Our racing customers want a small first-person-view quadcopter frame that comes with its camera fitted. They add their own motors, boards and battery, crash often, and repair it at the field.

1. Volume: 300 a year. Cost: at most €25 each without the camera, with tooling spread over the first year.
2. Size: 155 mm between diagonally opposite motor axes. Without propellers, it must fit a case compartment 150 mm square and 65 mm high at any camera angle.
3. Mass with camera: at most 85 g.
4. Motors: M2 screws on circles of 12 to 16 mm, a shaft clip 5.5 mm across, 4 N of pull each. Three-inch (76 mm) propellers must clear all fixed parts by 4 mm.
5. Customer's equipment: 220 g in all. One flight board, 36 mm square with M3 holes on a 30.5 mm square, needs 6.5 mm of height. A 15 mm strap holds the battery.
6. Camera: 26 mm square case, M2 threads on a cross axis, 30 mm over its two mounting faces, 14 mm lens reaching 26 mm ahead of that axis, 13 g. With the lens cap off it must set by hand anywhere from 30 to 55 degrees upward, and hold through a 30 g shock.
7. Video transmitter: 15 x 20 x 8 mm, near the camera, with its switches in reach. Its antenna uses an SMA socket; customers want a choice of antenna positions.
8. Service: camera and transmitter come off together with at most six screws, leaving the flight board bolted down.
9. Crashes: 50 N upward at any motor's axis, or rearward on the structure round the camera, without breakage.
10. Use in wet grass.
11. We are a small sheet-cutting workshop with one three-axis router. Its extraction can't deal with glass or conductive dust. One person does the assembly.

# The design

**What sets the frame**

The worst load on an arm is the 50 N knock at the motor axis, far above the 4 N pull. The worst load on the camera's housing is 50 N rearward. Mass works against both.

**Decisions**

1. **A one-piece X.** A plus layout would put one arm and its propeller straight ahead of the camera, to take a frontal crash alone. The X meets it with two arms, and measures 134.6 mm square. Separate bolted arms would be easier to replace, but need a second centre plate (45 x 45 x 2 mm, about 6 g) and eight more screws (about 3 g). That takes 77 g, my figure with an allowance for thick sheet, to 86 g, over the limit.

2. **Phenolic laminate sheet.** Carbon or glass laminate would be stiffer and stronger, but the router's extraction rules both out. I expect having them cut outside to use up most of the €25. Aluminium is too heavy at these thicknesses: the plates hold about 33 cm³, so they alone would weigh 90 g. Thinner sheet would save mass, but its dust conducts too. In phenolic at 1.4 g/cm³ they weigh about 47 g. I work with about 120 MPa in bending and 8 GPa.

3. **A 3 mm base.** The arm's narrowest place is 17.5 mm wide, but stress peaks further in, 38 mm from the centre, where it is 20 mm wide: 50 N x 39.5 mm / (20 x 3² / 6) = 66 MPa. A 2 mm plate would see 148 MPa and break. A 4 mm plate would add 10 g and reach 87 g.

4. **A separate pod on four uprights.** Camera and transmitter sit in a pod on four 10 mm standoffs, on a 30.5 mm square. The flight board uses the same square turned 45 degrees, so the pod comes off while the board stays bolted down. The board's edge clears the uprights by 1.1 mm. If both shared one set of screws, removing the pod would loosen the board. The uprights leave 7.5 mm under the pod's lowest edge; 8 mm ones would leave 5.5 mm, too little for the board.

5. **Six flat plates for the pod.** A moulded shell would have fewer pieces, but even a €5,000 mould is €17 a frame in the first year. So I use 2 mm plates with tabs: floor, two identical sides, top, front and rear. Three stock 30 mm standoffs tie the sides together at exactly the camera's mounting width.

6. **Tabs without play.** Slots are 1.98 mm wide for 2.00 mm sheet, a light press. One pod's plates come from one sheet, and the slots are finished to its measured thickness. The tabs need no glue or screws; the side plates trap them.

7. **How the pod holds to its floor.** Each side plate has a 22 mm keel in a notch of the floor, with 0.05 mm at each end, for fore-and-aft loads. A 15 mm tenon of the floor sits in each keel and resists pitching. A 50 N knock at the top edge, 46.5 mm above the base, can land over one side plate. One upright on that side then takes nearly all the pull, 50 x 46.5 / 30.5 = 76 N, which is little for an M3 screw.

**Setting and holding the camera's angle**

The camera turns on two M2 screws through the side plates. An index pin would give only fixed steps, so friction holds the angle. Both screws are slackened to set it.

- Needed: 0.013 kg x 9.81 x 30 x 0.010 m = 0.04 N m, taking the centre of mass 10 mm off the axis.
- Clamp force: 0.08 N m / (0.2 x 0.002 m) = 200 N per screw.
- Available: 200 N x 0.15 x (1.8 + 1.7 mm) = 0.105 N m a side, so about 0.2 N m in all.

The case meets the front standoff at 25 and 64 degrees, which gives the travel its stops.

**Room for wires and antennas**

- The transmitter stands in the rear bay, 15.5 mm deep and 30 mm wide, tied to the rear plate. Its socket goes through an ear of the top plate; the open notch beside the ear leaves its switches in reach.
- Three more 6.5 mm antenna holes are in ears of the floor, one in front and one on each side.
- The side holes are 31 mm from the centre. The flight board's corners reach 36 / √2 = 25.5 mm, and leave only 3.5 mm above them, too little for a socket's tail and cable. A socket's 8 mm hexagon, 9.2 mm over its corners, begins at 31 - 4.6 = 26.4 mm and so misses the board. A tail up to 5 mm thick also passes the base's edge, at 28.5 mm.
- The camera's three-wire lead runs under the lower rear standoff and makes one turn of 11 mm radius in the rear bay. Its free plug draws out under the tail, which takes up most of that turn and makes room for the transmitter. A 14 mm window in the floor passes the flight board's leads and lets a fingertip reach the camera's plug.

**Making 300 a year**

- All plates: milled from flat sheet, with the screw holes drilled. Inside corners get radii or reliefs, so shoulders seat. The cut edges are then sealed with varnish, kept off all edges that meet another plate so that their fit stays.
- Side plate: one program serves both sides, so tab slots and screw holes have 0.3 mm lead-ins on both faces.
- Base: one motor pad is programmed and turned to each arm. Its outline and strap slots are chamfered, for hands, wires and strap.
- Bought: seven M3 aluminium standoffs, fourteen M3 screws in aluminium and titanium for the wet, two M2 stainless camera screws, and the camera with lead and cap.

**Assembly**

1. Screw the uprights to the floor from above; the side plates will overhang these heads.
2. Plug the lead into the camera.
3. Fit the front and lower rear standoffs to the left side plate, then press in floor and front plate.
4. Lower the camera into the front plate's fork and fit its left screw.
5. Add the upper standoff, then the top and rear plates.
6. Close with the right side plate, three M3 screws and the second camera screw. Coil the lead into the rear bay.
7. Stand the pod on the base and drive four screws from below. Push on the cap.

For service, those last four screws release the pod.

**Check against the brief**

1. Cost: not costed. Flat plates, one side-plate program and stock standoffs serve it, but it must be priced before release.
2. Size: met. 155 mm diagonal, 134.6 mm square (150 allowed), 58.5 mm high (65 allowed) at the steepest angle with the cap on.
3. Mass: met. Plates 46.6 g, hardware 9.7 g and camera 12.9 g make 69 g. I declare 77 g of the 85 allowed, to allow for sheet a tenth thick, the lead's wires and some reserve.
4. Motors and propellers: met. Radial slots cover 12 to 16 mm and the centre hole is 6.5 mm. The tightest propeller gap, at the pod's rear corners, is 5.5 mm (4 needed). A pull of 4 N puts 66 x 4 / 50 = 5 MPa in an arm.
5. Equipment: met for the board (7.5 mm for its 6.5) and strap (17 mm slots). Carrying 220 g in flight is to be tested.
6. Camera: range met, 25 to 64 degrees with the cap off. Holding is met by calculation, 0.2 against 0.04 N m. With the cap on, it touches the front plate near 30 degrees.
7. Transmitter: met, with its antenna on top or at either side. The side ears stand out 19 mm, and snap more easily than the 11.5 mm ones that would end over the flight board: 120 MPa x (10 x 2² / 6) / 19 mm = 42 N up or down at the tip, against 70 N. A snapped ear means a new floor plate. A side antenna must come off to reach the camera screw beside it. The front hole lies under the front plate's bar, 11 mm above the floor, so it has no room for a straight antenna. Its centre is also only (21 + 5 - 25.5) / √2 = 0.4 mm outside the flight board's edge, so a socket's tail would stand partly over the board, where 3.5 mm is too little. With a 36 mm board this hole can't take a socket, so its ear must move or go.
8. Service: met, four screws of six allowed, which are reached once the battery is off. A broken arm means a new base, and moving all motors and the board to it.
9. Crashes: to be tested.
   - Arm: 66 MPa puts breakage near 90 N. At the upright's hole the net section sees 54 MPa, with a higher local peak, still to be worked out.
   - Pod: I estimate 75 MPa bending and 45 MPa shear in the tenon, 90 MPa in the keel, and up to 110 MPa in the front plate's lower bar. That is a thin margin in this laminate; the tenon's corners and the bar are the places to watch. The bar must become deeper than its 5 mm, and the floor's strips beside its window be calculated too.
10. Wet grass: to be tested. Cut laminate edges take up water, so they are varnished; those that meet another plate stay bare and can still swell, so a removable sealant must be found for them. The camera screws are stainless, as plain steel ones may rust. The camera's own cover screws are steel, and its back is open round the socket: stainless ones and a coated board must be asked for.
11. Workshop: met for the three-axis router, as all plates are flat, and for dust, if the phenolic has a paper or cotton base. One person's assembly must be timed.

The main trade-off is stiffness. At 4 N an arm bends up to about 0.7 mm, and I estimate that it rings near 100 Hz, low for hard racing. A stiffer laminate, cut outside, is the first upgrade if the price allows; until it is priced, this stays open. The lens also stands about 6 mm proud of the side plates, so a frontal crash can reach it: their noses must extend past it.

design.py (build123d, millimetres) builds the pieces and their assembly, and ends with product, the parts list, where each made piece names the folder of its shop programs. Its other words: bodies: what moves as one, the first standing still; joins: how the copies of a body hold; joints: a tree, each at 0 in the pose drawn; after: joints that move first; holds_by: the pair that keeps a setting, or hand, or load; loose: taken away before the rest moves; stops: copies that meet at the end of a range; cables: drawn only; order: each copy with the way it comes from, and how far; show: about six seconds of the product at work; carries: the load of its use; yearly: how many are made in a year; spec: the ratings, loads, sizes and flows of such a product; tools: tool points with their payload.

FILE: design.py
"""155 mm FPV racing quadcopter frame: a one-piece X and a removable pod that holds a tilting camera.
X points forward, Y left, Z up. Motors, propellers, boards and battery are the builder's and aren't part of the frame."""

import math

from build123d import *


SHEET = "phenolic laminate"

# Screws: ISO 7380 M3 button heads in the frame, ISO 7045 M2 pan heads in the camera
M3, M3_PITCH, M3_HOLE = 3, 0.5, 3.2
M2, M2_PITCH, M2_HOLE = 2, 0.4, 2.2
BUTTON_D, BUTTON_H, BUTTON_RIM, BUTTON_TOP, KEY_AF, KEY_DEPTH = 5.7, 1.65, 0.25, 2.8, 2, 1.1
PAN_D, PAN_H, PAN_R, CROSS_L, CROSS_W, CROSS_DEPTH = 4, 1.6, 0.9, 2.1, 0.5, 1
POD_SCREW_L, BASE_SCREW_L, CAMERA_SCREW_L = 6, 8, 6
LEAD_IN = 0.3

# Base plate
DIAGONAL = 155
ARM = DIAGONAL / 2
ARM_ANGLE = 45
BASE_T = 3
PAD_D, WAIST, ROOT_R = 25, 17.5, 39
SHAFT_HOLE = 6.5  # clears the motor's shaft and circlip
MOTOR_PCD = (12, 16)  # slots for the four M2 screws of a 13xx motor
STACK = 30.5  # standard flight board square: the pod's standoffs, and the boards turned 45 degrees to them
STACK_R = STACK / math.sqrt(2)
STRAP_L, STRAP_W, STRAP_Y = 17, 2.5, 15  # slots for a 15 mm battery strap
BASE_WINDOW_D = 10  # lightens the middle

# Standoffs: stock round aluminium ones, tapped M3 right through
STANDOFF_D, STANDOFF_EDGE = 5, 0.15
# The uprights leave 7.5 under the keels: room for one 36 mm board, a flight controller with its own power stage, on 3 mm spacers.
UPRIGHT_L = 10
BAY = 30  # between the side plates: the cross standoffs' length

# Heights; within the pod, heights count from DECK, the top of its floor
POD_T = 2
BASE_Z = BUTTON_H
FLOOR_Z = BASE_Z + BASE_T + UPRIGHT_L
DECK = FLOOR_Z + POD_T

# Tabs and slots of the pod
# A pod's six plates come from one sheet, and the slots are finished to its measured thickness. Their flats are as long as the tabs.
TAB_PRESS = 0.02  # each tab is a light press across its faces, so that it has no play and its plate stands by itself
SLOT_W = POD_T - TAB_PRESS
EDGE_R, SMALL_R, CORNER_R, BEND_R = 0.5, 1, 1.5, 2  # corner radii of the outlines
RELIEF_R = 1  # beside each tab and keel, so that the shoulder seats
TIE_W = 1.5  # slots for cable ties
SMA_HOLE = 6.5  # for the 1/4-36 barrel of an SMA antenna socket
EAR_W = 10  # the ears that carry these holes

# Side plate
NOSE_X, NOSE_R, CHIN_R, CROWN_H, CROWN_X = 21.5, 19, 7, 34.5, -19.5
TAIL_X, TAIL_TOP, TAIL_BOTTOM = -33, 28.5, 7
SILL_H, SILL_X = 4, -17.5  # the lower edge, which passes over the floor screws
KEEL_X, KEEL_H = 11, -4.5  # reaches down through a notch in the floor, and takes the floor's tenon
PIVOT = (2.5, 14.5)
WINDOW_R = (6.5, 11)  # two quarter rings round the pivot
CROSS_AT = [(17, 10.5), (-9.5, 6.5), (-9.5, 26.5)]  # front, lower rear, upper rear
TIE_L, TIE_PITCH = 4, 2.8
TIE_PAIRS = [((-23.5, 25), 0), ((-23.5, 11.5), 0), ((-12.8, 23), 45)]  # middle and slope; the last pair is for tying on an aerial tube

# Floor plate
FLOOR_HALF, FLOOR_EDGE = 18.5, 17
KEEL_PLAY = 0.05  # at each end of a keel: the notch takes the pod's fore-and-aft loads
FLOOR_NOTCH = KEEL_X + KEEL_PLAY
# A side ear's root is a tenon, flush in the keel, that holds the pod in pitch. A knock of 50 N on the crown
# bends it with 75 MPa and shears its root with 45; the keel bears 90 at the slot's end.
TENON_W, TENON_PLAY = 15, 0.1  # the play at each end is room for its fillets
FRONT_EAR_X = 26
# The left side ear mirrors the right one
SIDE_EAR_Y = 36  # holds an antenna socket outside the flight board's corners, which reach 25.5
NOTCH_CORNERS = [(x * FLOOR_NOTCH, y * BAY / 2) for x, y in ((1, 1), (1, -1), (-1, -1), (-1, 1))]
FLOOR_ANTENNAS = [(0, EAR_W / 2 - SIDE_EAR_Y), (FRONT_EAR_X - EAR_W / 2, -EAR_W / 2), (0, SIDE_EAR_Y - EAR_W / 2)]
FLOOR_WINDOW, FLOOR_WINDOW_R = (14, 14), 3  # for the leads to the flight boards, and a fingertip to the camera's plug

# Top plate
TOP_H, TOP_FRONT, TOP_REAR, TOP_EAR_X = 29.5, 8.5, -19.5, -28
TOP_TAB_X, TOP_TAB = -3, 15
BROW_X, BROW_W, BROW_R = 1, 18, 6  # cut-out over the lens
TOP_TIE_X, TOP_TIE_L, TOP_TIE_Y = -11.5, 10, (6.8, 11)
TOP_TIES = [(TOP_TIE_X, y) for y in sorted(hand * y for y in TOP_TIE_Y for hand in (1, -1))]
TOP_ANTENNA = (TOP_EAR_X + EAR_W / 2, EAR_W / 2)

# Front plate; its heights count along its slope, from the foot of the perpendicular from the pivot
FRONT_SLOPE, FRONT_OFF = 45, 11.5  # its lean, and its back face from the pivot
FRONT_BOTTOM, FRONT_TOP = -16.5, 7.5
FORK_BOTTOM, FORK_W, FORK_R = -11.5, 17.5, 5
FRONT_TAB_AT, FRONT_TAB = -2.5, 14

# Rear plate
REAR_X, REAR_SPARE_X = -28.5, -18.5  # its middle plane, and a second place for it
REAR_TAB_H, REAR_TAB, REAR_TOP = 16.5, 10, 28
REAR_TIE_Y, REAR_TIE_L = 9, 6  # ties for the video transmitter

# Camera, 26 mm class, bought as a unit; z runs along its optical axis from the pivot, x toward its underside
TILT = 44
TILT_LOW, TILT_HIGH = 25, 64  # with the cap off, the case meets the front standoff at each end
CAM_W, CAM_R, CAM_BACK, CAM_WALL = 26, 3, -4, 1.2
CAM_NOSE = 13
CAM_FLARE = [(0.5, CAM_W, CAM_R), (2.5, 24.2, 4), (4.5, 21.6, 5.5), (7, 18, 6.8), (10, 15, 7), (CAM_NOSE, 14.3, 7)]  # z, width, corner radius
BOSS_D, BOSS_Y, INSERT_D, INSERT_L = 5, 14, 3.2, 3.6  # flanged brass M2 inserts on the tilt axis
FLANGE_D, FLANGE_T = 5, BAY / 2 - BOSS_Y  # their flanges fill the bay and bear on the side plates
COVER_T, COVER_SCREWS, POST_D, UNIT_PLAY = 1, 20, 4, 0.2
COVER_SCREW_D, COVER_SCREW_PITCH, COVER_SCREW_L, COVER_HEAD_D, COVER_HEAD_H = 1.6, 0.35, 4, 2.6, 0.5
POST_BORE = 3.3
LUG_X, LUG_Z, LUG_D, LUG_T = -4.5, -8, 5, 4.5
BOARD_W, BOARD_T, SENSOR, SENSOR_H = 23, 1, 11, 2.2
LENS_THREAD, LENS_PITCH, LENS_REAR, LENS_SEAT, THROAT = 12, 0.5, 4, 6.5, 13  # M12 x 0.5 board lens
LENS_HEAD_D, LENS_HEAD, LENS_FRONT, LENS_BORE, GLASS_D, GLASS_T = 14, 19, 25.8, 6, 10, 2.5
RING_D, RING_T = 14.8, 1.5
CAP_D, CAP_REAR, CAP_FRONT, CAP_EDGE, CAP_PANEL_D, CAP_PANEL = 15, 15, 27, 0.7, 12.3, 0.3
CAP_BEAD_D, CAP_BEAD_L = 15.6, 1  # round its mouth
GRIP = 0.04
CAP_OFF = 25  # how far the cap is pulled before a flight

# Camera lead: three wires, 100 long, between keyed 1.25 mm plugs
WIRE_D, WIRE_PITCH = 0.9, 1.25
PLUG_W, PLUG_T, PLUG_L, PLUG_KEY, SOCKET_WALL, SOCKET_H = 4.4, 2.4, 4, 0.5, 0.8, 2.6
SOCKET_AT = (2.5, 4)  # over the floor's window
LOOSE_PLUG_AT = (-14.5, -11)
COIL_X, COIL_Y, COIL_R = -20.5, -2.5, 11  # the spare length lies in one turn behind the cross standoffs: where it starts, and its radius

ON_PLANE = (Align.CENTER, Align.CENTER, Align.MIN)
UNDER_PLANE = (Align.CENTER, Align.CENTER, Align.MAX)


def outline(corners):
    """A face through corners (x, y, radius), anticlockwise."""
    with BuildSketch() as face:
        Polygon(*[c[:2] for c in corners], align=None)
        for x, y, radius in corners:
            if radius:
                fillet(face.vertices().sort_by_distance((x, y, 0))[0], radius)
    return face.sketch


def side_tabs(middle, length):
    """The two tabs of a plate that spans the bay along y, with chamfered tips."""
    with BuildSketch() as tabs:
        with Locations((middle, 0)):
            Rectangle(length, BAY + 2 * POD_T)
            chamfer(tabs.vertices(), LEAD_IN)
            Rectangle(length, BAY, mode=Mode.SUBTRACT)
    return tabs.sketch


def reliefs(middle, length):
    """The half-round cuts in the shoulders on both sides of both tabs."""
    with BuildSketch() as cuts:
        with Locations((middle, 0)), GridLocations(length + 2 * RELIEF_R, BAY, 2, 2):
            Circle(RELIEF_R)
    return cuts.sketch


def on_front_plate(along, off):
    """(x, height) of a point so far up the front plate's slope and so far in front of the pivot."""
    return Vector(PIVOT) + Vector(off, along).rotate(Axis.Z, 90 - FRONT_SLOPE)


# The side plate's slots: middle, length of the flats, slope
TAB_SLOTS = [
    ((0, -POD_T / 2), TENON_W + 2 * TENON_PLAY, 0),
    (on_front_plate(FRONT_TAB_AT, FRONT_OFF + POD_T / 2), FRONT_TAB, -FRONT_SLOPE),
    ((TOP_TAB_X, TOP_H + POD_T / 2), TOP_TAB, 0),
    ((REAR_SPARE_X, REAR_TAB_H), REAR_TAB, 90),
    ((REAR_X, REAR_TAB_H), REAR_TAB, 90)]


def make_base_plate():
    waist_at = ROOT_R + WAIST / 2
    flank_r = ((ARM - waist_at) ** 2 + (WAIST / 2) ** 2 - (PAD_D / 2) ** 2) / (PAD_D - WAIST)  # tangent to waist and pad
    pad_angle = math.degrees(math.atan2(flank_r + WAIST / 2, waist_at - ARM))
    with BuildLine() as arm:
        pad = CenterArc((ARM, 0), PAD_D / 2, -pad_angle, 2 * pad_angle)
        RadiusArc((waist_at, -WAIST / 2), pad @ 0, flank_r)
        RadiusArc(pad @ 1, (waist_at, WAIST / 2), flank_r)
        RadiusArc((waist_at, WAIST / 2), (WAIST / 2, waist_at), ROOT_R)
    with BuildPart() as plate:
        with BuildSketch():
            make_face([e.rotate(Axis.Z, ARM_ANGLE + 90 * k) for k in range(4) for e in arm.edges()])
            with GridLocations(0, 2 * STRAP_Y, 1, 2):
                SlotOverall(STRAP_L, STRAP_W, mode=Mode.SUBTRACT)
            Circle(BASE_WINDOW_D / 2, mode=Mode.SUBTRACT)
            with PolarLocations(ARM, 4, ARM_ANGLE):
                Circle(SHAFT_HOLE / 2, mode=Mode.SUBTRACT)
                with PolarLocations(sum(MOTOR_PCD) / 4, 4, 45):
                    SlotCenterToCenter((MOTOR_PCD[1] - MOTOR_PCD[0]) / 2, M2_HOLE, mode=Mode.SUBTRACT)
        extrude(amount=BASE_T)
        # holes for the standoffs on the arms and the boards between them, countersunk only underneath, where the screws enter
        with Locations(Plane.XY.reverse()), PolarLocations(STACK_R, 8):
            CounterSinkHole(M3_HOLE / 2, M3_HOLE / 2 + LEAD_IN, counter_sink_angle=90)
        # the edges that wires, hands and the strap meet are broken on both faces
        faces = plate.faces().filter_by(Plane.XY)
        strap_slots = [w for f in faces for w in f.inner_wires() if math.isclose(w.bounding_box().size.X, STRAP_L, abs_tol=0.01)]
        chamfer([e for w in (*(f.outer_wire() for f in faces), *strap_slots) for e in w.edges()], LEAD_IN)
    return plate.part


def make_side_plate():
    with BuildSketch() as window:
        Circle(WINDOW_R[1])
        Circle(WINDOW_R[0], mode=Mode.SUBTRACT)
        Rectangle(2 * WINDOW_R[1], 2 * WINDOW_R[1], align=(Align.MAX, Align.MIN), mode=Mode.INTERSECT)
        fillet(window.vertices(), SMALL_R)
    profile = outline([
        (-KEEL_X, KEEL_H, BEND_R), (KEEL_X, KEEL_H, BEND_R), (KEEL_X, SILL_H, BEND_R), (NOSE_X, SILL_H, CHIN_R), (NOSE_X, CROWN_H, NOSE_R),
        (CROWN_X, CROWN_H, CORNER_R), (CROWN_X, TAIL_TOP, SMALL_R), (TAIL_X, TAIL_TOP, CORNER_R), (TAIL_X, TAIL_BOTTOM, BEND_R),
        (CROWN_X, TAIL_BOTTOM, BEND_R), (SILL_X, SILL_H, BEND_R), (-KEEL_X, SILL_H, BEND_R)])
    with BuildPart() as plate:
        with BuildSketch():
            add(profile)
            for middle, slope in TIE_PAIRS:
                with Locations(Location(middle, slope)), GridLocations(0, TIE_PITCH, 1, 2):
                    SlotOverall(TIE_L, TIE_W, mode=Mode.SUBTRACT)
            with Locations(PIVOT), PolarLocations(0, 2):
                add(window.sketch, mode=Mode.SUBTRACT)
        extrude(amount=POD_T)
        with BuildSketch():
            for middle, flats, slope in TAB_SLOTS:
                with Locations(middle):
                    SlotCenterToCenter(flats, SLOT_W, rotation=slope)
        extrude(amount=POD_T, mode=Mode.SUBTRACT)
        # one piece serves both sides, so slots and holes have their lead-in on both faces
        chamfer(plate.edges(Select.LAST).filter_by(Plane.XY), LEAD_IN)
        for hole, places in ((M3_HOLE, CROSS_AT), (M2_HOLE, [PIVOT])):
            with Locations(*places):
                Hole(hole / 2)
            chamfer(plate.edges(Select.LAST).filter_by(GeomType.CIRCLE), LEAD_IN)
    return plate.part


def floor_outline():
    """On each side a notch for the keel, a tenon in the notch, and an antenna ear on the tenon; a third ear in front."""
    half, notch, tenon, ear = FLOOR_HALF, FLOOR_NOTCH, TENON_W / 2, EAR_W / 2
    inside, outside = BAY / 2, BAY / 2 + POD_T
    ramp = notch - (half - FLOOR_EDGE)
    steps = [(ear, -SIDE_EAR_Y, BEND_R), (ear, -outside, SMALL_R), (tenon, -outside, EDGE_R), (tenon, -inside, SMALL_R),
             (notch, -inside, RELIEF_R), (notch, -half, SMALL_R), (half, -half, BEND_R)]
    right = [(-x, y, r) for x, y, r in reversed(steps)] + steps
    front = [(half, -EAR_W, SMALL_R), (FRONT_EAR_X, -EAR_W, BEND_R), (FRONT_EAR_X, 0, BEND_R), (FLOOR_EDGE, 0, CORNER_R),
             (FLOOR_EDGE, ramp, BEND_R), (half, notch, BEND_R)]
    left = [(-x, -y, r) for x, y, r in right]
    rear = [(-half, notch, BEND_R), (-FLOOR_EDGE, ramp, BEND_R), (-FLOOR_EDGE, -ramp, BEND_R), (-half, -notch, BEND_R)]
    return outline(right + front + left + rear)


def make_floor_plate():
    profile = floor_outline()
    with BuildPart() as plate:
        with BuildSketch():
            add(profile)
            RectangleRounded(*FLOOR_WINDOW, FLOOR_WINDOW_R, mode=Mode.SUBTRACT)
        extrude(amount=POD_T)
        with Locations(*NOTCH_CORNERS):
            Hole(RELIEF_R)
        with Locations((0, 0, POD_T)), GridLocations(STACK, STACK, 2, 2):
            CounterSinkHole(M3_HOLE / 2, M3_HOLE / 2 + LEAD_IN, counter_sink_angle=90)
        with Locations(*FLOOR_ANTENNAS):
            Hole(SMA_HOLE / 2)
    return plate.part


def make_top_plate():
    side, brow = BAY / 2, BROW_W / 2
    # the notch beside the antenna ear leaves the transmitter's channel switches in reach
    profile = outline([
        (TOP_REAR, -side, EDGE_R), (TOP_FRONT, -side, EDGE_R), (TOP_FRONT, -brow, SMALL_R), (BROW_X, -brow, BROW_R), (BROW_X, brow, BROW_R),
        (TOP_FRONT, brow, SMALL_R), (TOP_FRONT, side, EDGE_R), (TOP_REAR, side, EDGE_R), (TOP_REAR, EAR_W, SMALL_R),
        (TOP_EAR_X, EAR_W, SMALL_R), (TOP_EAR_X, 0, SMALL_R), (TOP_REAR, 0, SMALL_R)])
    tabs, root_cuts = side_tabs(TOP_TAB_X, TOP_TAB), reliefs(TOP_TAB_X, TOP_TAB)
    with BuildPart() as plate:
        with BuildSketch():
            add(profile)
            add(tabs)
            add(root_cuts, mode=Mode.SUBTRACT)
            with Locations(*TOP_TIES):
                SlotOverall(TOP_TIE_L, TIE_W, mode=Mode.SUBTRACT)
        extrude(amount=POD_T)
        with Locations(TOP_ANTENNA):
            Hole(SMA_HOLE / 2)
    return plate.part


def make_front_plate():
    """A fork round the camera's nose; x runs up its slope."""
    side, fork = BAY / 2, FORK_W / 2
    profile = outline([
        (FRONT_BOTTOM, -side, EDGE_R), (FRONT_TOP, -side, EDGE_R), (FRONT_TOP, -fork, CORNER_R), (FORK_BOTTOM, -fork, FORK_R),
        (FORK_BOTTOM, fork, FORK_R), (FRONT_TOP, fork, CORNER_R), (FRONT_TOP, side, EDGE_R), (FRONT_BOTTOM, side, EDGE_R)])
    tabs, root_cuts = side_tabs(FRONT_TAB_AT, FRONT_TAB), reliefs(FRONT_TAB_AT, FRONT_TAB)
    with BuildPart() as plate:
        with BuildSketch():
            add(profile)
            add(tabs)
            add(root_cuts, mode=Mode.SUBTRACT)
        extrude(amount=POD_T)
    return plate.part


def make_rear_plate():
    """The back of the transmitter's bay; x runs upward."""
    tabs, root_cuts = side_tabs(REAR_TAB_H, REAR_TAB), reliefs(REAR_TAB_H, REAR_TAB)
    with BuildPart() as plate:
        with BuildSketch():
            with Locations(((TAIL_BOTTOM + REAR_TOP) / 2, 0)):
                RectangleRounded(REAR_TOP - TAIL_BOTTOM, BAY, EDGE_R)
            add(tabs)
            add(root_cuts, mode=Mode.SUBTRACT)
            with Locations((REAR_TAB_H, 0)), GridLocations(0, 2 * REAR_TIE_Y, 1, 2):
                SlotOverall(REAR_TIE_L, TIE_W, mode=Mode.SUBTRACT)
        extrude(amount=POD_T)
    return plate.part


def round_standoff(length):
    with BuildPart() as standoff:
        Cylinder(STANDOFF_D / 2, length, align=ON_PLANE)
        chamfer(standoff.edges().filter_by(GeomType.CIRCLE), STANDOFF_EDGE)
        with Locations(*standoff.faces().filter_by(Plane.XY)):
            CounterSinkHole(M3 / 2, M3 / 2 + STANDOFF_EDGE, length, 90)
    return standoff.part


def make_upright_standoff():
    return round_standoff(UPRIGHT_L)


def make_cross_standoff():
    return round_standoff(BAY)


def button_screw(length):
    with BuildPart() as screw:
        with BuildSketch(Plane.XZ):
            with BuildLine():
                Polyline((BUTTON_TOP / 2, BUTTON_H), (0, BUTTON_H), (0, -length), (M3 / 2 - LEAD_IN, -length), (M3 / 2, LEAD_IN - length),
                         (M3 / 2, 0), (BUTTON_D / 2, 0), (BUTTON_D / 2, BUTTON_RIM))
                RadiusArc((BUTTON_TOP / 2, BUTTON_H), (BUTTON_D / 2, BUTTON_RIM), BUTTON_D / 2)
            make_face()
        revolve(axis=Axis.Z)
        with BuildSketch(Plane.XY.offset(BUTTON_H)):
            RegularPolygon(KEY_AF / 2, 6, major_radius=False)
        extrude(amount=-KEY_DEPTH, mode=Mode.SUBTRACT)
    return screw.part


def make_floor_screw():
    return button_screw(POD_SCREW_L)


def make_side_screw():
    return button_screw(POD_SCREW_L)


def make_base_screw():
    return button_screw(BASE_SCREW_L)


def make_camera_screw():
    with BuildPart() as screw:
        Cylinder(PAN_D / 2, PAN_H, align=ON_PLANE)
        fillet(screw.edges().sort_by(Axis.Z)[-1], PAN_R)
        Cylinder(M2 / 2, CAMERA_SCREW_L, align=UNDER_PLANE)
        chamfer(screw.edges().sort_by(Axis.Z)[0], M2_PITCH / 2)
        with BuildSketch(Plane.XY.offset(PAN_H)):
            Rectangle(CROSS_L, CROSS_W)
            Rectangle(CROSS_W, CROSS_L)
        extrude(amount=-CROSS_DEPTH, mode=Mode.SUBTRACT)
    return screw.part


def make_camera_case():
    """A square shell that flares into the lens holder, with a boss on each side."""
    room = CAM_W - 2 * CAM_WALL
    with BuildPart() as case:
        for z, width, radius in CAM_FLARE:
            with BuildSketch(Plane.XY.offset(z)):
                RectangleRounded(width, width, radius)
        loft()
        with BuildSketch(Plane.XY.offset(CAM_BACK)):
            RectangleRounded(CAM_W, CAM_W, CAM_R)
        extrude(amount=CAM_FLARE[0][0] - CAM_BACK)
        for z, width, radius in [(CAM_BACK, room, CAM_R - CAM_WALL), (0, room, CAM_R - CAM_WALL), (LENS_SEAT, THROAT, LENS_THREAD / 2)]:
            with BuildSketch(Plane.XY.offset(z)):
                RectangleRounded(width, width, radius)
        loft(ruled=True, mode=Mode.SUBTRACT)
        Cylinder(LENS_THREAD / 2, CAM_NOSE, align=ON_PLANE, mode=Mode.SUBTRACT)
        with Locations((0, 0, CAM_BACK + BOARD_T)), GridLocations(COVER_SCREWS, COVER_SCREWS, 2, 2):
            Cylinder(POST_D / 2, COVER_SCREW_L, align=ON_PLANE)
            Cylinder(COVER_SCREW_D / 2, POST_BORE, align=ON_PLANE, mode=Mode.SUBTRACT)
        with Locations(Plane.XZ.offset(BOSS_Y), Plane.ZX.offset(BOSS_Y)):
            Cylinder(BOSS_D / 2, INSERT_L, align=UNDER_PLANE)
            Cylinder(INSERT_D / 2, INSERT_L, align=UNDER_PLANE, mode=Mode.SUBTRACT)
    return case.part


def make_pivot_insert():
    with BuildPart() as insert:
        Cylinder(FLANGE_D / 2, FLANGE_T, align=ON_PLANE)
        chamfer(insert.edges().sort_by(Axis.Z)[-1], LEAD_IN)
        Cylinder(INSERT_D / 2, INSERT_L, align=UNDER_PLANE)
        with Locations((0, 0, FLANGE_T)):
            CounterSinkHole(M2 / 2, M2 / 2 + LEAD_IN, counter_sink_angle=90)
    return insert.part


def make_camera_cover():
    """The back, with a window for the socket and two lugs for other makers' brackets."""
    with BuildPart() as cover:
        with BuildSketch(Plane.XY.offset(CAM_BACK)):
            RectangleRounded(CAM_W, CAM_W, CAM_R)
        extrude(amount=-COVER_T)
        with BuildSketch(Plane.XZ.offset(CAM_W / 2), Plane.XZ.offset(LUG_T - CAM_W / 2)):
            with Locations((LUG_X, LUG_Z)):
                Circle(LUG_D / 2)
                Rectangle(LUG_D, CAM_BACK - LUG_Z, align=(Align.CENTER, Align.MIN))
                Circle(M2 / 2, mode=Mode.SUBTRACT)
        extrude(amount=-LUG_T)
        with Locations((*SOCKET_AT, CAM_BACK)):
            Box(PLUG_T + 2 * SOCKET_WALL + UNIT_PLAY, PLUG_W + 2 * SOCKET_WALL + UNIT_PLAY, COVER_T, align=UNDER_PLANE, mode=Mode.SUBTRACT)
        with Locations(Plane.XY.offset(CAM_BACK - COVER_T).reverse()), GridLocations(COVER_SCREWS, COVER_SCREWS, 2, 2):
            CounterBoreHole((COVER_SCREW_D + UNIT_PLAY) / 2, (COVER_HEAD_D + UNIT_PLAY) / 2, COVER_HEAD_H)
    return cover.part


def make_cover_screw():
    with BuildPart() as screw:
        Cylinder(COVER_HEAD_D / 2, COVER_HEAD_H, align=ON_PLANE)
        Cylinder(COVER_SCREW_D / 2, COVER_SCREW_L, align=UNDER_PLANE)
        with Locations((0, 0, COVER_HEAD_H)):
            Box(COVER_SCREW_D, COVER_SCREW_PITCH, COVER_SCREW_PITCH, align=UNDER_PLANE, mode=Mode.SUBTRACT)
            Box(COVER_SCREW_PITCH, COVER_SCREW_D, COVER_SCREW_PITCH, align=UNDER_PLANE, mode=Mode.SUBTRACT)
    return screw.part


def plug_section(grip=0):
    """A 1.25 mm three-way plug seen from its end, with the rib that keys it."""
    with BuildSketch() as section:
        Rectangle(PLUG_T, PLUG_W - grip)
        with Locations((-PLUG_T / 2, 0)):
            Rectangle(PLUG_KEY, WIRE_PITCH, align=(Align.MAX, Align.CENTER))
    return section.sketch


def make_camera_board():
    """The image sensor in front, the socket behind."""
    pocket = plug_section(GRIP)
    with BuildPart() as board:
        with BuildSketch(Plane.XY.offset(CAM_BACK)):
            RectangleRounded(BOARD_W, BOARD_W, CAM_R - CAM_WALL)
            with GridLocations(COVER_SCREWS, COVER_SCREWS, 2, 2):
                Circle((COVER_SCREW_D + UNIT_PLAY) / 2, mode=Mode.SUBTRACT)
        extrude(amount=BOARD_T)
        with Locations((0, 0, CAM_BACK + BOARD_T)):
            Box(SENSOR, SENSOR, SENSOR_H, align=ON_PLANE)
        with BuildSketch(Plane.XY.offset(CAM_BACK)), Locations(SOCKET_AT):
            Rectangle(PLUG_T + 2 * SOCKET_WALL, PLUG_W + 2 * SOCKET_WALL)
            add(pocket, mode=Mode.SUBTRACT)
        extrude(amount=-SOCKET_H)
    return board.part


def make_lead_plug():
    section = plug_section()
    with BuildPart() as plug:
        extrude(section, amount=-PLUG_L)
    return plug.part


def make_lens_barrel():
    with BuildPart() as barrel:
        with BuildSketch(Plane.XZ):
            Polygon((LENS_BORE / 2, LENS_REAR), (LENS_THREAD / 2, LENS_REAR), (LENS_THREAD / 2, LENS_HEAD), (LENS_HEAD_D / 2, LENS_HEAD),
                    (LENS_HEAD_D / 2, LENS_FRONT), (GLASS_D / 2, LENS_FRONT), (GLASS_D / 2, LENS_FRONT - GLASS_T),
                    (LENS_BORE / 2, LENS_FRONT - GLASS_T), align=None)
        revolve(axis=Axis.Z)
        chamfer(barrel.faces().sort_by(Axis.Z)[-1].edges(), LEAD_IN)
    return barrel.part


def make_lens_glass():
    with BuildPart() as glass:
        with BuildSketch(Plane.XZ):
            with BuildLine():
                edge = Polyline((0, GLASS_T - LEAD_IN), (0, 0), (GLASS_D / 2, 0), (GLASS_D / 2, GLASS_T / 3))
                TangentArc(edge @ 0, edge @ 1, tangent=(1, 0))
            make_face()
        revolve(axis=Axis.Z)
    return glass.part


def make_lock_ring():
    with BuildPart() as ring:
        Cylinder(RING_D / 2, RING_T, align=ON_PLANE)
        chamfer(ring.edges().filter_by(GeomType.CIRCLE), LEAD_IN)
        Hole(LENS_THREAD / 2)
    return ring.part


def make_lens_cap():
    with BuildPart() as cap:
        with Locations((0, 0, CAP_REAR)):
            Cylinder(CAP_D / 2, CAP_FRONT - CAP_REAR, align=ON_PLANE)
            fillet(cap.edges().sort_by(Axis.Z)[-1], CAP_EDGE)
            Cylinder(CAP_BEAD_D / 2, CAP_BEAD_L, align=ON_PLANE)
            Cylinder((LENS_HEAD_D - GRIP) / 2, LENS_FRONT - CAP_REAR, align=ON_PLANE, mode=Mode.SUBTRACT)
        with Locations((0, 0, CAP_FRONT)):
            Cylinder(CAP_PANEL_D / 2, CAP_PANEL, align=UNDER_PLANE, mode=Mode.SUBTRACT)
    return cap.part


# Places
PIVOT_AT = (PIVOT[0], 0, DECK + PIVOT[1])
CAMERA = Location(PIVOT_AT) * Rot(0, 90 - TILT, 0)
SIGHT = Vector(1, 0, 0).rotate(Axis.Y, -TILT)
UP_SLOPE = Vector(-1, 0, 0).rotate(Axis.Y, FRONT_SLOPE)
FRONT_FOOT = on_front_plate(0, FRONT_OFF + POD_T)
FRONT_BAR = on_front_plate((FRONT_BOTTOM + FORK_BOTTOM) / 2, FRONT_OFF + POD_T)
STACK_AT = [(x * STACK / 2, y * STACK / 2) for x, y in ((1, 1), (1, -1), (-1, -1), (-1, 1))]
TO_RIGHT, TO_LEFT, DOWN = Rot(90, 0, 0), Rot(-90, 0, 0), Rot(180, 0, 0)  # where they turn a piece's +z
CAMERA_PLUG = CAMERA * Location((*SOCKET_AT, CAM_BACK))
LOOSE_PLUG = Location(Plane((*LOOSE_PLUG_AT, DECK + PLUG_T / 2), x_dir=(0, 0, -1), z_dir=(0, -1, 0)))

if __name__ == "__main__":
    side_plate, upright, cross = make_side_plate(), make_upright_standoff(), make_cross_standoff()
    floor_screw, side_screw, base_screw = make_floor_screw(), make_side_screw(), make_base_screw()
    camera_screw, cover_screw, plug = make_camera_screw(), make_cover_screw(), make_lead_plug()
    insert, outside = make_pivot_insert(), BAY / 2 + POD_T
    assembly = Compound(children=[
        Location((0, 0, BASE_Z)) * make_base_plate(),  # Base plate-1
        *[Location((x, y, BASE_Z)) * DOWN * base_screw for x, y in STACK_AT],  # Base screw
        *[Location((x, y, BASE_Z + BASE_T)) * upright for x, y in STACK_AT],  # Upright standoff
        Location((0, 0, FLOOR_Z)) * make_floor_plate(),  # Floor plate-1
        *[Location((x, y, DECK)) * floor_screw for x, y in STACK_AT],  # Floor screw
        Location((0, outside, DECK)) * TO_RIGHT * side_plate,  # Side plate-1
        Location((0, -BAY / 2, DECK)) * TO_RIGHT * side_plate,  # Side plate-2
        *[Location((x, BAY / 2, DECK + h)) * TO_RIGHT * cross for x, h in CROSS_AT],  # Cross standoff
        *[Location((x, outside, DECK + h)) * TO_LEFT * side_screw for x, h in CROSS_AT],  # Side screw
        *[Location((x, -outside, DECK + h)) * TO_RIGHT * side_screw for x, h in CROSS_AT],  # Side screw
        Location((0, 0, DECK + TOP_H)) * make_top_plate(),  # Top plate-1
        Location((FRONT_FOOT.X, 0, DECK + FRONT_FOOT.Y)) * Rot(0, FRONT_SLOPE - 180, 0) * make_front_plate(),  # Front plate-1
        Location((REAR_X + POD_T / 2, 0, DECK)) * Rot(0, -90, 0) * make_rear_plate(),  # Rear plate-1
        CAMERA * make_camera_case(),  # Camera case-1
        CAMERA * Location((0, BOSS_Y, 0)) * TO_LEFT * insert,  # Pivot insert-1
        CAMERA * Location((0, -BOSS_Y, 0)) * TO_RIGHT * insert,  # Pivot insert-2
        CAMERA * make_camera_board(),  # Camera board-1
        CAMERA * make_camera_cover(),  # Camera cover-1
        *[CAMERA * at * Location((0, 0, CAM_BACK - COVER_T + COVER_HEAD_H)) * DOWN * cover_screw for at in GridLocations(COVER_SCREWS, COVER_SCREWS, 2, 2)],  # Cover screw
        CAMERA * make_lens_barrel(),  # Lens barrel-1
        CAMERA * Location((0, 0, LENS_FRONT - GLASS_T)) * make_lens_glass(),  # Lens glass-1
        CAMERA * Location((0, 0, CAM_NOSE)) * make_lock_ring(),  # Lock ring-1
        CAMERA * make_lens_cap(),  # Lens cap-1
        CAMERA * Location((0, outside, 0)) * TO_LEFT * camera_screw,  # Camera screw-1
        CAMERA * Location((0, -outside, 0)) * TO_RIGHT * camera_screw,  # Camera screw-2
        CAMERA_PLUG * plug,  # Lead plug-1
        LOOSE_PLUG * plug,  # Lead plug-2
    ])


def copies(name, *numbers):
    return [f"{name}-{n}" for n in numbers]


def thread(d, pitch, start, end, male=False):
    return {"male": male, "d": d, "pitch": pitch, "from": list(start), "to": list(end)}


def wire(k, finish):
    """The k-th wire of the lead (-1, 0, 1): from the camera's plug, under the lower rear standoff, and once round the coil to the free plug."""
    beside, low = k * WIRE_PITCH, DECK + PLUG_T / 2
    start = (CAMERA_PLUG * Location((0, beside, -PLUG_L))).position
    coil = []
    for angle in range(0, 361, 90):
        x = COIL_X + (LOOSE_PLUG_AT[0] - COIL_X) * angle / 360 - beside
        at = Vector(x, COIL_Y, low + COIL_R) + Vector(0, 0, -COIL_R).rotate(Axis.X, -angle)
        coil.append(["frame", list(at), list(Vector(0, -1, 0).rotate(Axis.X, -angle))])
    return {"d": WIRE_D, "finish": finish, "through": [
        ["camera", list(start), list(-SIGHT)],
        ["frame", [CROSS_AT[1][0], SOCKET_AT[1] + beside, low], [-1, 0, 0]],
        ["frame", [COIL_X + SOCKET_AT[1] - COIL_Y, SOCKET_AT[1] + beside, low], [-1, 0, 0]],
        *coil,
        ["frame", [LOOSE_PLUG_AT[0] - beside, LOOSE_PLUG_AT[1] + PLUG_L, low], [0, -1, 0]]]}


GEAR_KG, THRUST = 0.22, 4  # the builder's drive, boards and battery; the pull of one 1306 motor in newtons; estimates
KNOCK = 50  # newtons on the pod or an arm's tip in a tumble; an estimate
CARBON, ORANGE = "#2e2e31 plastic", "#f58214 plastic"
PURPLE, BLACK = "#b5179e anodised aluminium", "#1c1c1f anodised aluminium"
FPV_CAMERA = "FPV camera 26 x 26 mm, 600 TVL CCD, 2.8 mm M12 lens, 5 to 17 V 0.9 W"
CAMERA_UNIT = ["Camera case-1", *copies("Pivot insert", 1, 2), "Camera board-1", "Camera cover-1", *copies("Cover screw", 1, 2, 3, 4), "Lens barrel-1", "Lens glass-1", "Lock ring-1"]
FROM_RIGHT, FROM_LEFT, FROM_ABOVE, FROM_BELOW = [0, -1, 0], [0, 1, 0], [0, 0, 1], [0, 0, -1]

product = {
    "name": "155 mm FPV racing quadcopter frame with camera pod",
    "yearly": 300,
    "pieces": {
        "Base plate": {"folder": "base_plate", "material": SHEET, "finish": CARBON},
        "Side plate": {"folder": "side_plate", "material": SHEET, "finish": CARBON},
        "Floor plate": {"folder": "floor_plate", "material": SHEET, "finish": CARBON},
        "Top plate": {"folder": "top_plate", "material": SHEET, "finish": CARBON},
        "Front plate": {"folder": "front_plate", "material": SHEET, "finish": CARBON},
        "Rear plate": {"folder": "rear_plate", "material": SHEET, "finish": CARBON},
        "Upright standoff": {"bought": f"aluminium round spacer M3 x {UPRIGHT_L}, threaded, outside {STANDOFF_D}", "material": "aluminium 6061-T6",
                             "finish": PURPLE, "grams": 0.4, "threads": [thread(M3, M3_PITCH, (0, 0, 0), (0, 0, UPRIGHT_L))]},
        "Cross standoff": {"bought": f"aluminium round spacer M3 x {BAY}, threaded, outside {STANDOFF_D}", "material": "aluminium 6061-T6",
                           "finish": BLACK, "grams": 1.1, "threads": [thread(M3, M3_PITCH, (0, 0, 0), (0, 0, BAY))]},
        "Floor screw": {"bought": f"ISO7380 M3x{POD_SCREW_L}", "material": "aluminium 7075-T6", "finish": PURPLE},
        "Side screw": {"bought": f"ISO7380 M3x{POD_SCREW_L}", "material": "titanium grade 2", "finish": "stainless steel"},
        "Base screw": {"bought": f"ISO7380 M3x{BASE_SCREW_L}", "material": "titanium grade 2", "finish": "stainless steel"},
        "Camera screw": {"bought": f"ISO7045 M2x{CAMERA_SCREW_L}", "material": "stainless steel A2", "finish": "stainless steel"},
        "Camera case": {"bought": FPV_CAMERA, "material": "ABS", "finish": ORANGE, "grams": 2.8,
                        "threads": [thread(LENS_THREAD, LENS_PITCH, (0, 0, CAM_NOSE), (0, 0, LENS_SEAT)),
                                    *[thread(COVER_SCREW_D, COVER_SCREW_PITCH, at.position + (0, 0, CAM_BACK + BOARD_T), at.position + (0, 0, CAM_BACK + BOARD_T + POST_BORE))
                                      for at in GridLocations(COVER_SCREWS, COVER_SCREWS, 2, 2)]]},
        "Pivot insert": {"bought": FPV_CAMERA, "material": "brass C360", "finish": "brass", "grams": 0.3,
                         "threads": [thread(M2, M2_PITCH, (0, 0, FLANGE_T), (0, 0, -INSERT_L))]},
        "Camera cover": {"bought": FPV_CAMERA, "material": "ABS", "finish": ORANGE, "grams": 1},
        "Camera board": {"bought": FPV_CAMERA, "material": "FR4", "finish": "green plastic", "grams": 3.2},
        "Cover screw": {"bought": FPV_CAMERA, "material": "steel", "finish": "blackened steel", "grams": 0.08,
                        "threads": [thread(COVER_SCREW_D, COVER_SCREW_PITCH, (0, 0, 0), (0, 0, -COVER_SCREW_L), male=True)]},
        "Lens barrel": {"bought": FPV_CAMERA, "material": "aluminium 6061-T6", "finish": BLACK, "grams": 4,
                        "threads": [thread(LENS_THREAD, LENS_PITCH, (0, 0, LENS_HEAD), (0, 0, LENS_REAR), male=True)]},
        "Lens glass": {"bought": FPV_CAMERA, "material": "glass", "finish": "clear", "grams": 0.4},
        "Lock ring": {"bought": FPV_CAMERA, "material": "aluminium 6061-T6", "finish": BLACK, "grams": 0.2,
                      "threads": [thread(LENS_THREAD, LENS_PITCH, (0, 0, 0), (0, 0, RING_T))]},
        "Lens cap": {"bought": f"push-on lens cap for a {LENS_HEAD_D} mm lens", "material": "LDPE", "finish": "#26262a plastic", "grams": 0.4},
        "Lead plug": {"bought": "keyed plug of the camera's lead, 3 ways, 1.25 mm pitch, 1 A", "material": "PA6", "finish": "white plastic", "grams": 0.1},
    },
    "bodies": {
        "frame": ["Base plate-1"],
        "camera": [*CAMERA_UNIT, *copies("Camera screw", 1, 2), "Lead plug-1"],
        "cap": ["Lens cap-1"],
    },
    # The fourteen M3 screws go in at 0.4 N m with removable thread locker, which no join here names
    # The lead's free plug lies in the pod until the builder plugs it in
    "joins": [
        *[[f"{plate} plate-1", side, "press"] for plate in ("Floor", "Front", "Top", "Rear") for side in copies("Side plate", 1, 2)],
        ["Lead plug-1", "Camera board-1", "press"], ["Lead plug-2", "Floor plate-1", "rests"]],
    # Both camera screws are slackened to set the tilt. At 0.08 N m each squeezes its side plate between its head and an insert's flange
    "joints": [
        {"name": "tilt", "type": "hinge", "on": "frame", "moves": "camera", "at": list(PIVOT_AT), "axis": [0, -1, 0],
         "range": [TILT_LOW - TILT, TILT_HIGH - TILT], "after": {"cap": CAP_OFF}, "holds_by": ["Camera screw-2", "Side plate-2"]},
        {"name": "cap", "type": "slide", "on": "camera", "moves": "cap", "at": list(PIVOT_AT), "axis": list(SIGHT), "range": [0, CAP_OFF], "loose": True}],
    "stops": [
        {"joint": "tilt", "at": TILT_LOW - TILT, "between": ["Camera case-1", "Cross standoff-1"]},
        {"joint": "tilt", "at": TILT_HIGH - TILT, "between": ["Camera case-1", "Cross standoff-1"]}],
    # Supply: one rail, 5 to 17 V, 70 mA at 12 V, from the builder's transmitter or power board at Lead plug-2.
    # Red and black carry it to the camera, the only electric part; yellow brings back its video. The frame has no drives.
    "cables": [wire(-1, "red rubber"), wire(0, "black rubber"), wire(1, "yellow rubber")],
    "order": [
        {"group": "floor", "steps": [
            {"put": ["Floor plate-1"]},
            {"put": copies("Upright standoff", 1, 2, 3, 4), "from": FROM_BELOW, "travel": 10},
            {"put": copies("Floor screw", 1, 2, 3, 4), "from": FROM_ABOVE, "travel": 10}]},
        {"group": "wired camera", "steps": [
            {"put": CAMERA_UNIT},
            {"put": ["Lead plug-1"], "from": list(-SIGHT), "travel": 10}]},
        {"group": "pod", "steps": [
            {"put": ["Side plate-1"]},
            {"put": copies("Cross standoff", 1, 2), "from": FROM_RIGHT, "travel": 10},
            {"put": copies("Side screw", 1, 2), "from": FROM_LEFT, "travel": 10},
            {"put": ["@floor"], "from": FROM_RIGHT, "travel": 45},
            {"put": ["Front plate-1"], "from": FROM_RIGHT, "travel": 45},
            {"put": ["@wired camera"], "path": [[0, -1, 0], list(UP_SLOPE * 50)]},
            {"put": ["Camera screw-1"], "from": FROM_LEFT, "travel": 10},
            {"put": ["Cross standoff-3"], "from": FROM_RIGHT, "travel": 45},
            {"put": ["Side screw-3"], "from": FROM_LEFT, "travel": 10},
            {"put": ["Top plate-1"], "path": [[0, -2.2, 0], [0, 0, 20]]},
            {"put": ["Rear plate-1"], "from": FROM_RIGHT, "travel": 45},
            # the floor's ear and notch steer the second side onto the three tabs, which stand firm in the first
            {"put": ["Side plate-2"], "from": FROM_RIGHT, "travel": 30},
            {"put": [*copies("Side screw", 4, 5, 6), "Camera screw-2"], "from": FROM_RIGHT, "travel": 15},
            {"put": ["Lead plug-2"], "path": [[0, 0, 1], [-30, 0, 0]]}]},
        {"put": ["Base plate-1"]},
        {"put": ["@pod"], "from": FROM_ABOVE, "travel": 20},
        {"put": copies("Base screw", 1, 2, 3, 4), "from": FROM_BELOW, "travel": 12},
        {"put": ["Lens cap-1"], "from": list(SIGHT), "travel": CAP_OFF},
    ],
    "show": [
        {"move": {"cap": CAP_OFF}, "seconds": 1},
        {"move": {"tilt": TILT_LOW - TILT}, "seconds": 1},
        {"move": {"tilt": TILT_HIGH - TILT}, "seconds": 2},
        {"move": {"tilt": 0}, "seconds": 1},
        {"move": {"cap": 0}, "seconds": 1}],
    "tools": [{"on": "Base plate-1", "at": [0, 0, BASE_Z + BASE_T], "payload_kg": GEAR_KG}],
    "carries": [{"on": ["Base plate-1"], "newtons": round(GEAR_KG * 9.81, 1)}],
    "spec": {
        "grams": 77,
        "size": [135, 135, None],
        "volts": 12, "watts": 0.9,
        "mates": [["Base plate-1", f"holes {STACK}"], ["Floor plate-1", f"holes {STACK}"]],
        "loads": [
            *[{"on": "Base plate-1", "newtons": THRUST, "way": [0, 0, 1], "at": list(pad.position + (0, 0, BASE_Z + BASE_T))} for pad in PolarLocations(ARM, 4, ARM_ANGLE)],
            {"on": "Top plate-1", "newtons": KNOCK, "way": [-1, 0, 0], "at": [BROW_X, 0, DECK + TOP_H + POD_T / 2]},
            {"on": "Side plate-2", "newtons": KNOCK, "way": [-1, 0, 0], "at": [PIVOT[0], -(BAY + POD_T) / 2, DECK + CROWN_H]},
            {"on": "Front plate-1", "newtons": KNOCK, "way": [-1, 0, 0], "at": [FRONT_BAR.X, 0, DECK + FRONT_BAR.Y]},
            {"on": "Base plate-1", "newtons": KNOCK, "way": [0, 0, 1], "at": list(Vector(ARM, 0, BASE_Z).rotate(Axis.Z, ARM_ANGLE))}],
    },
}
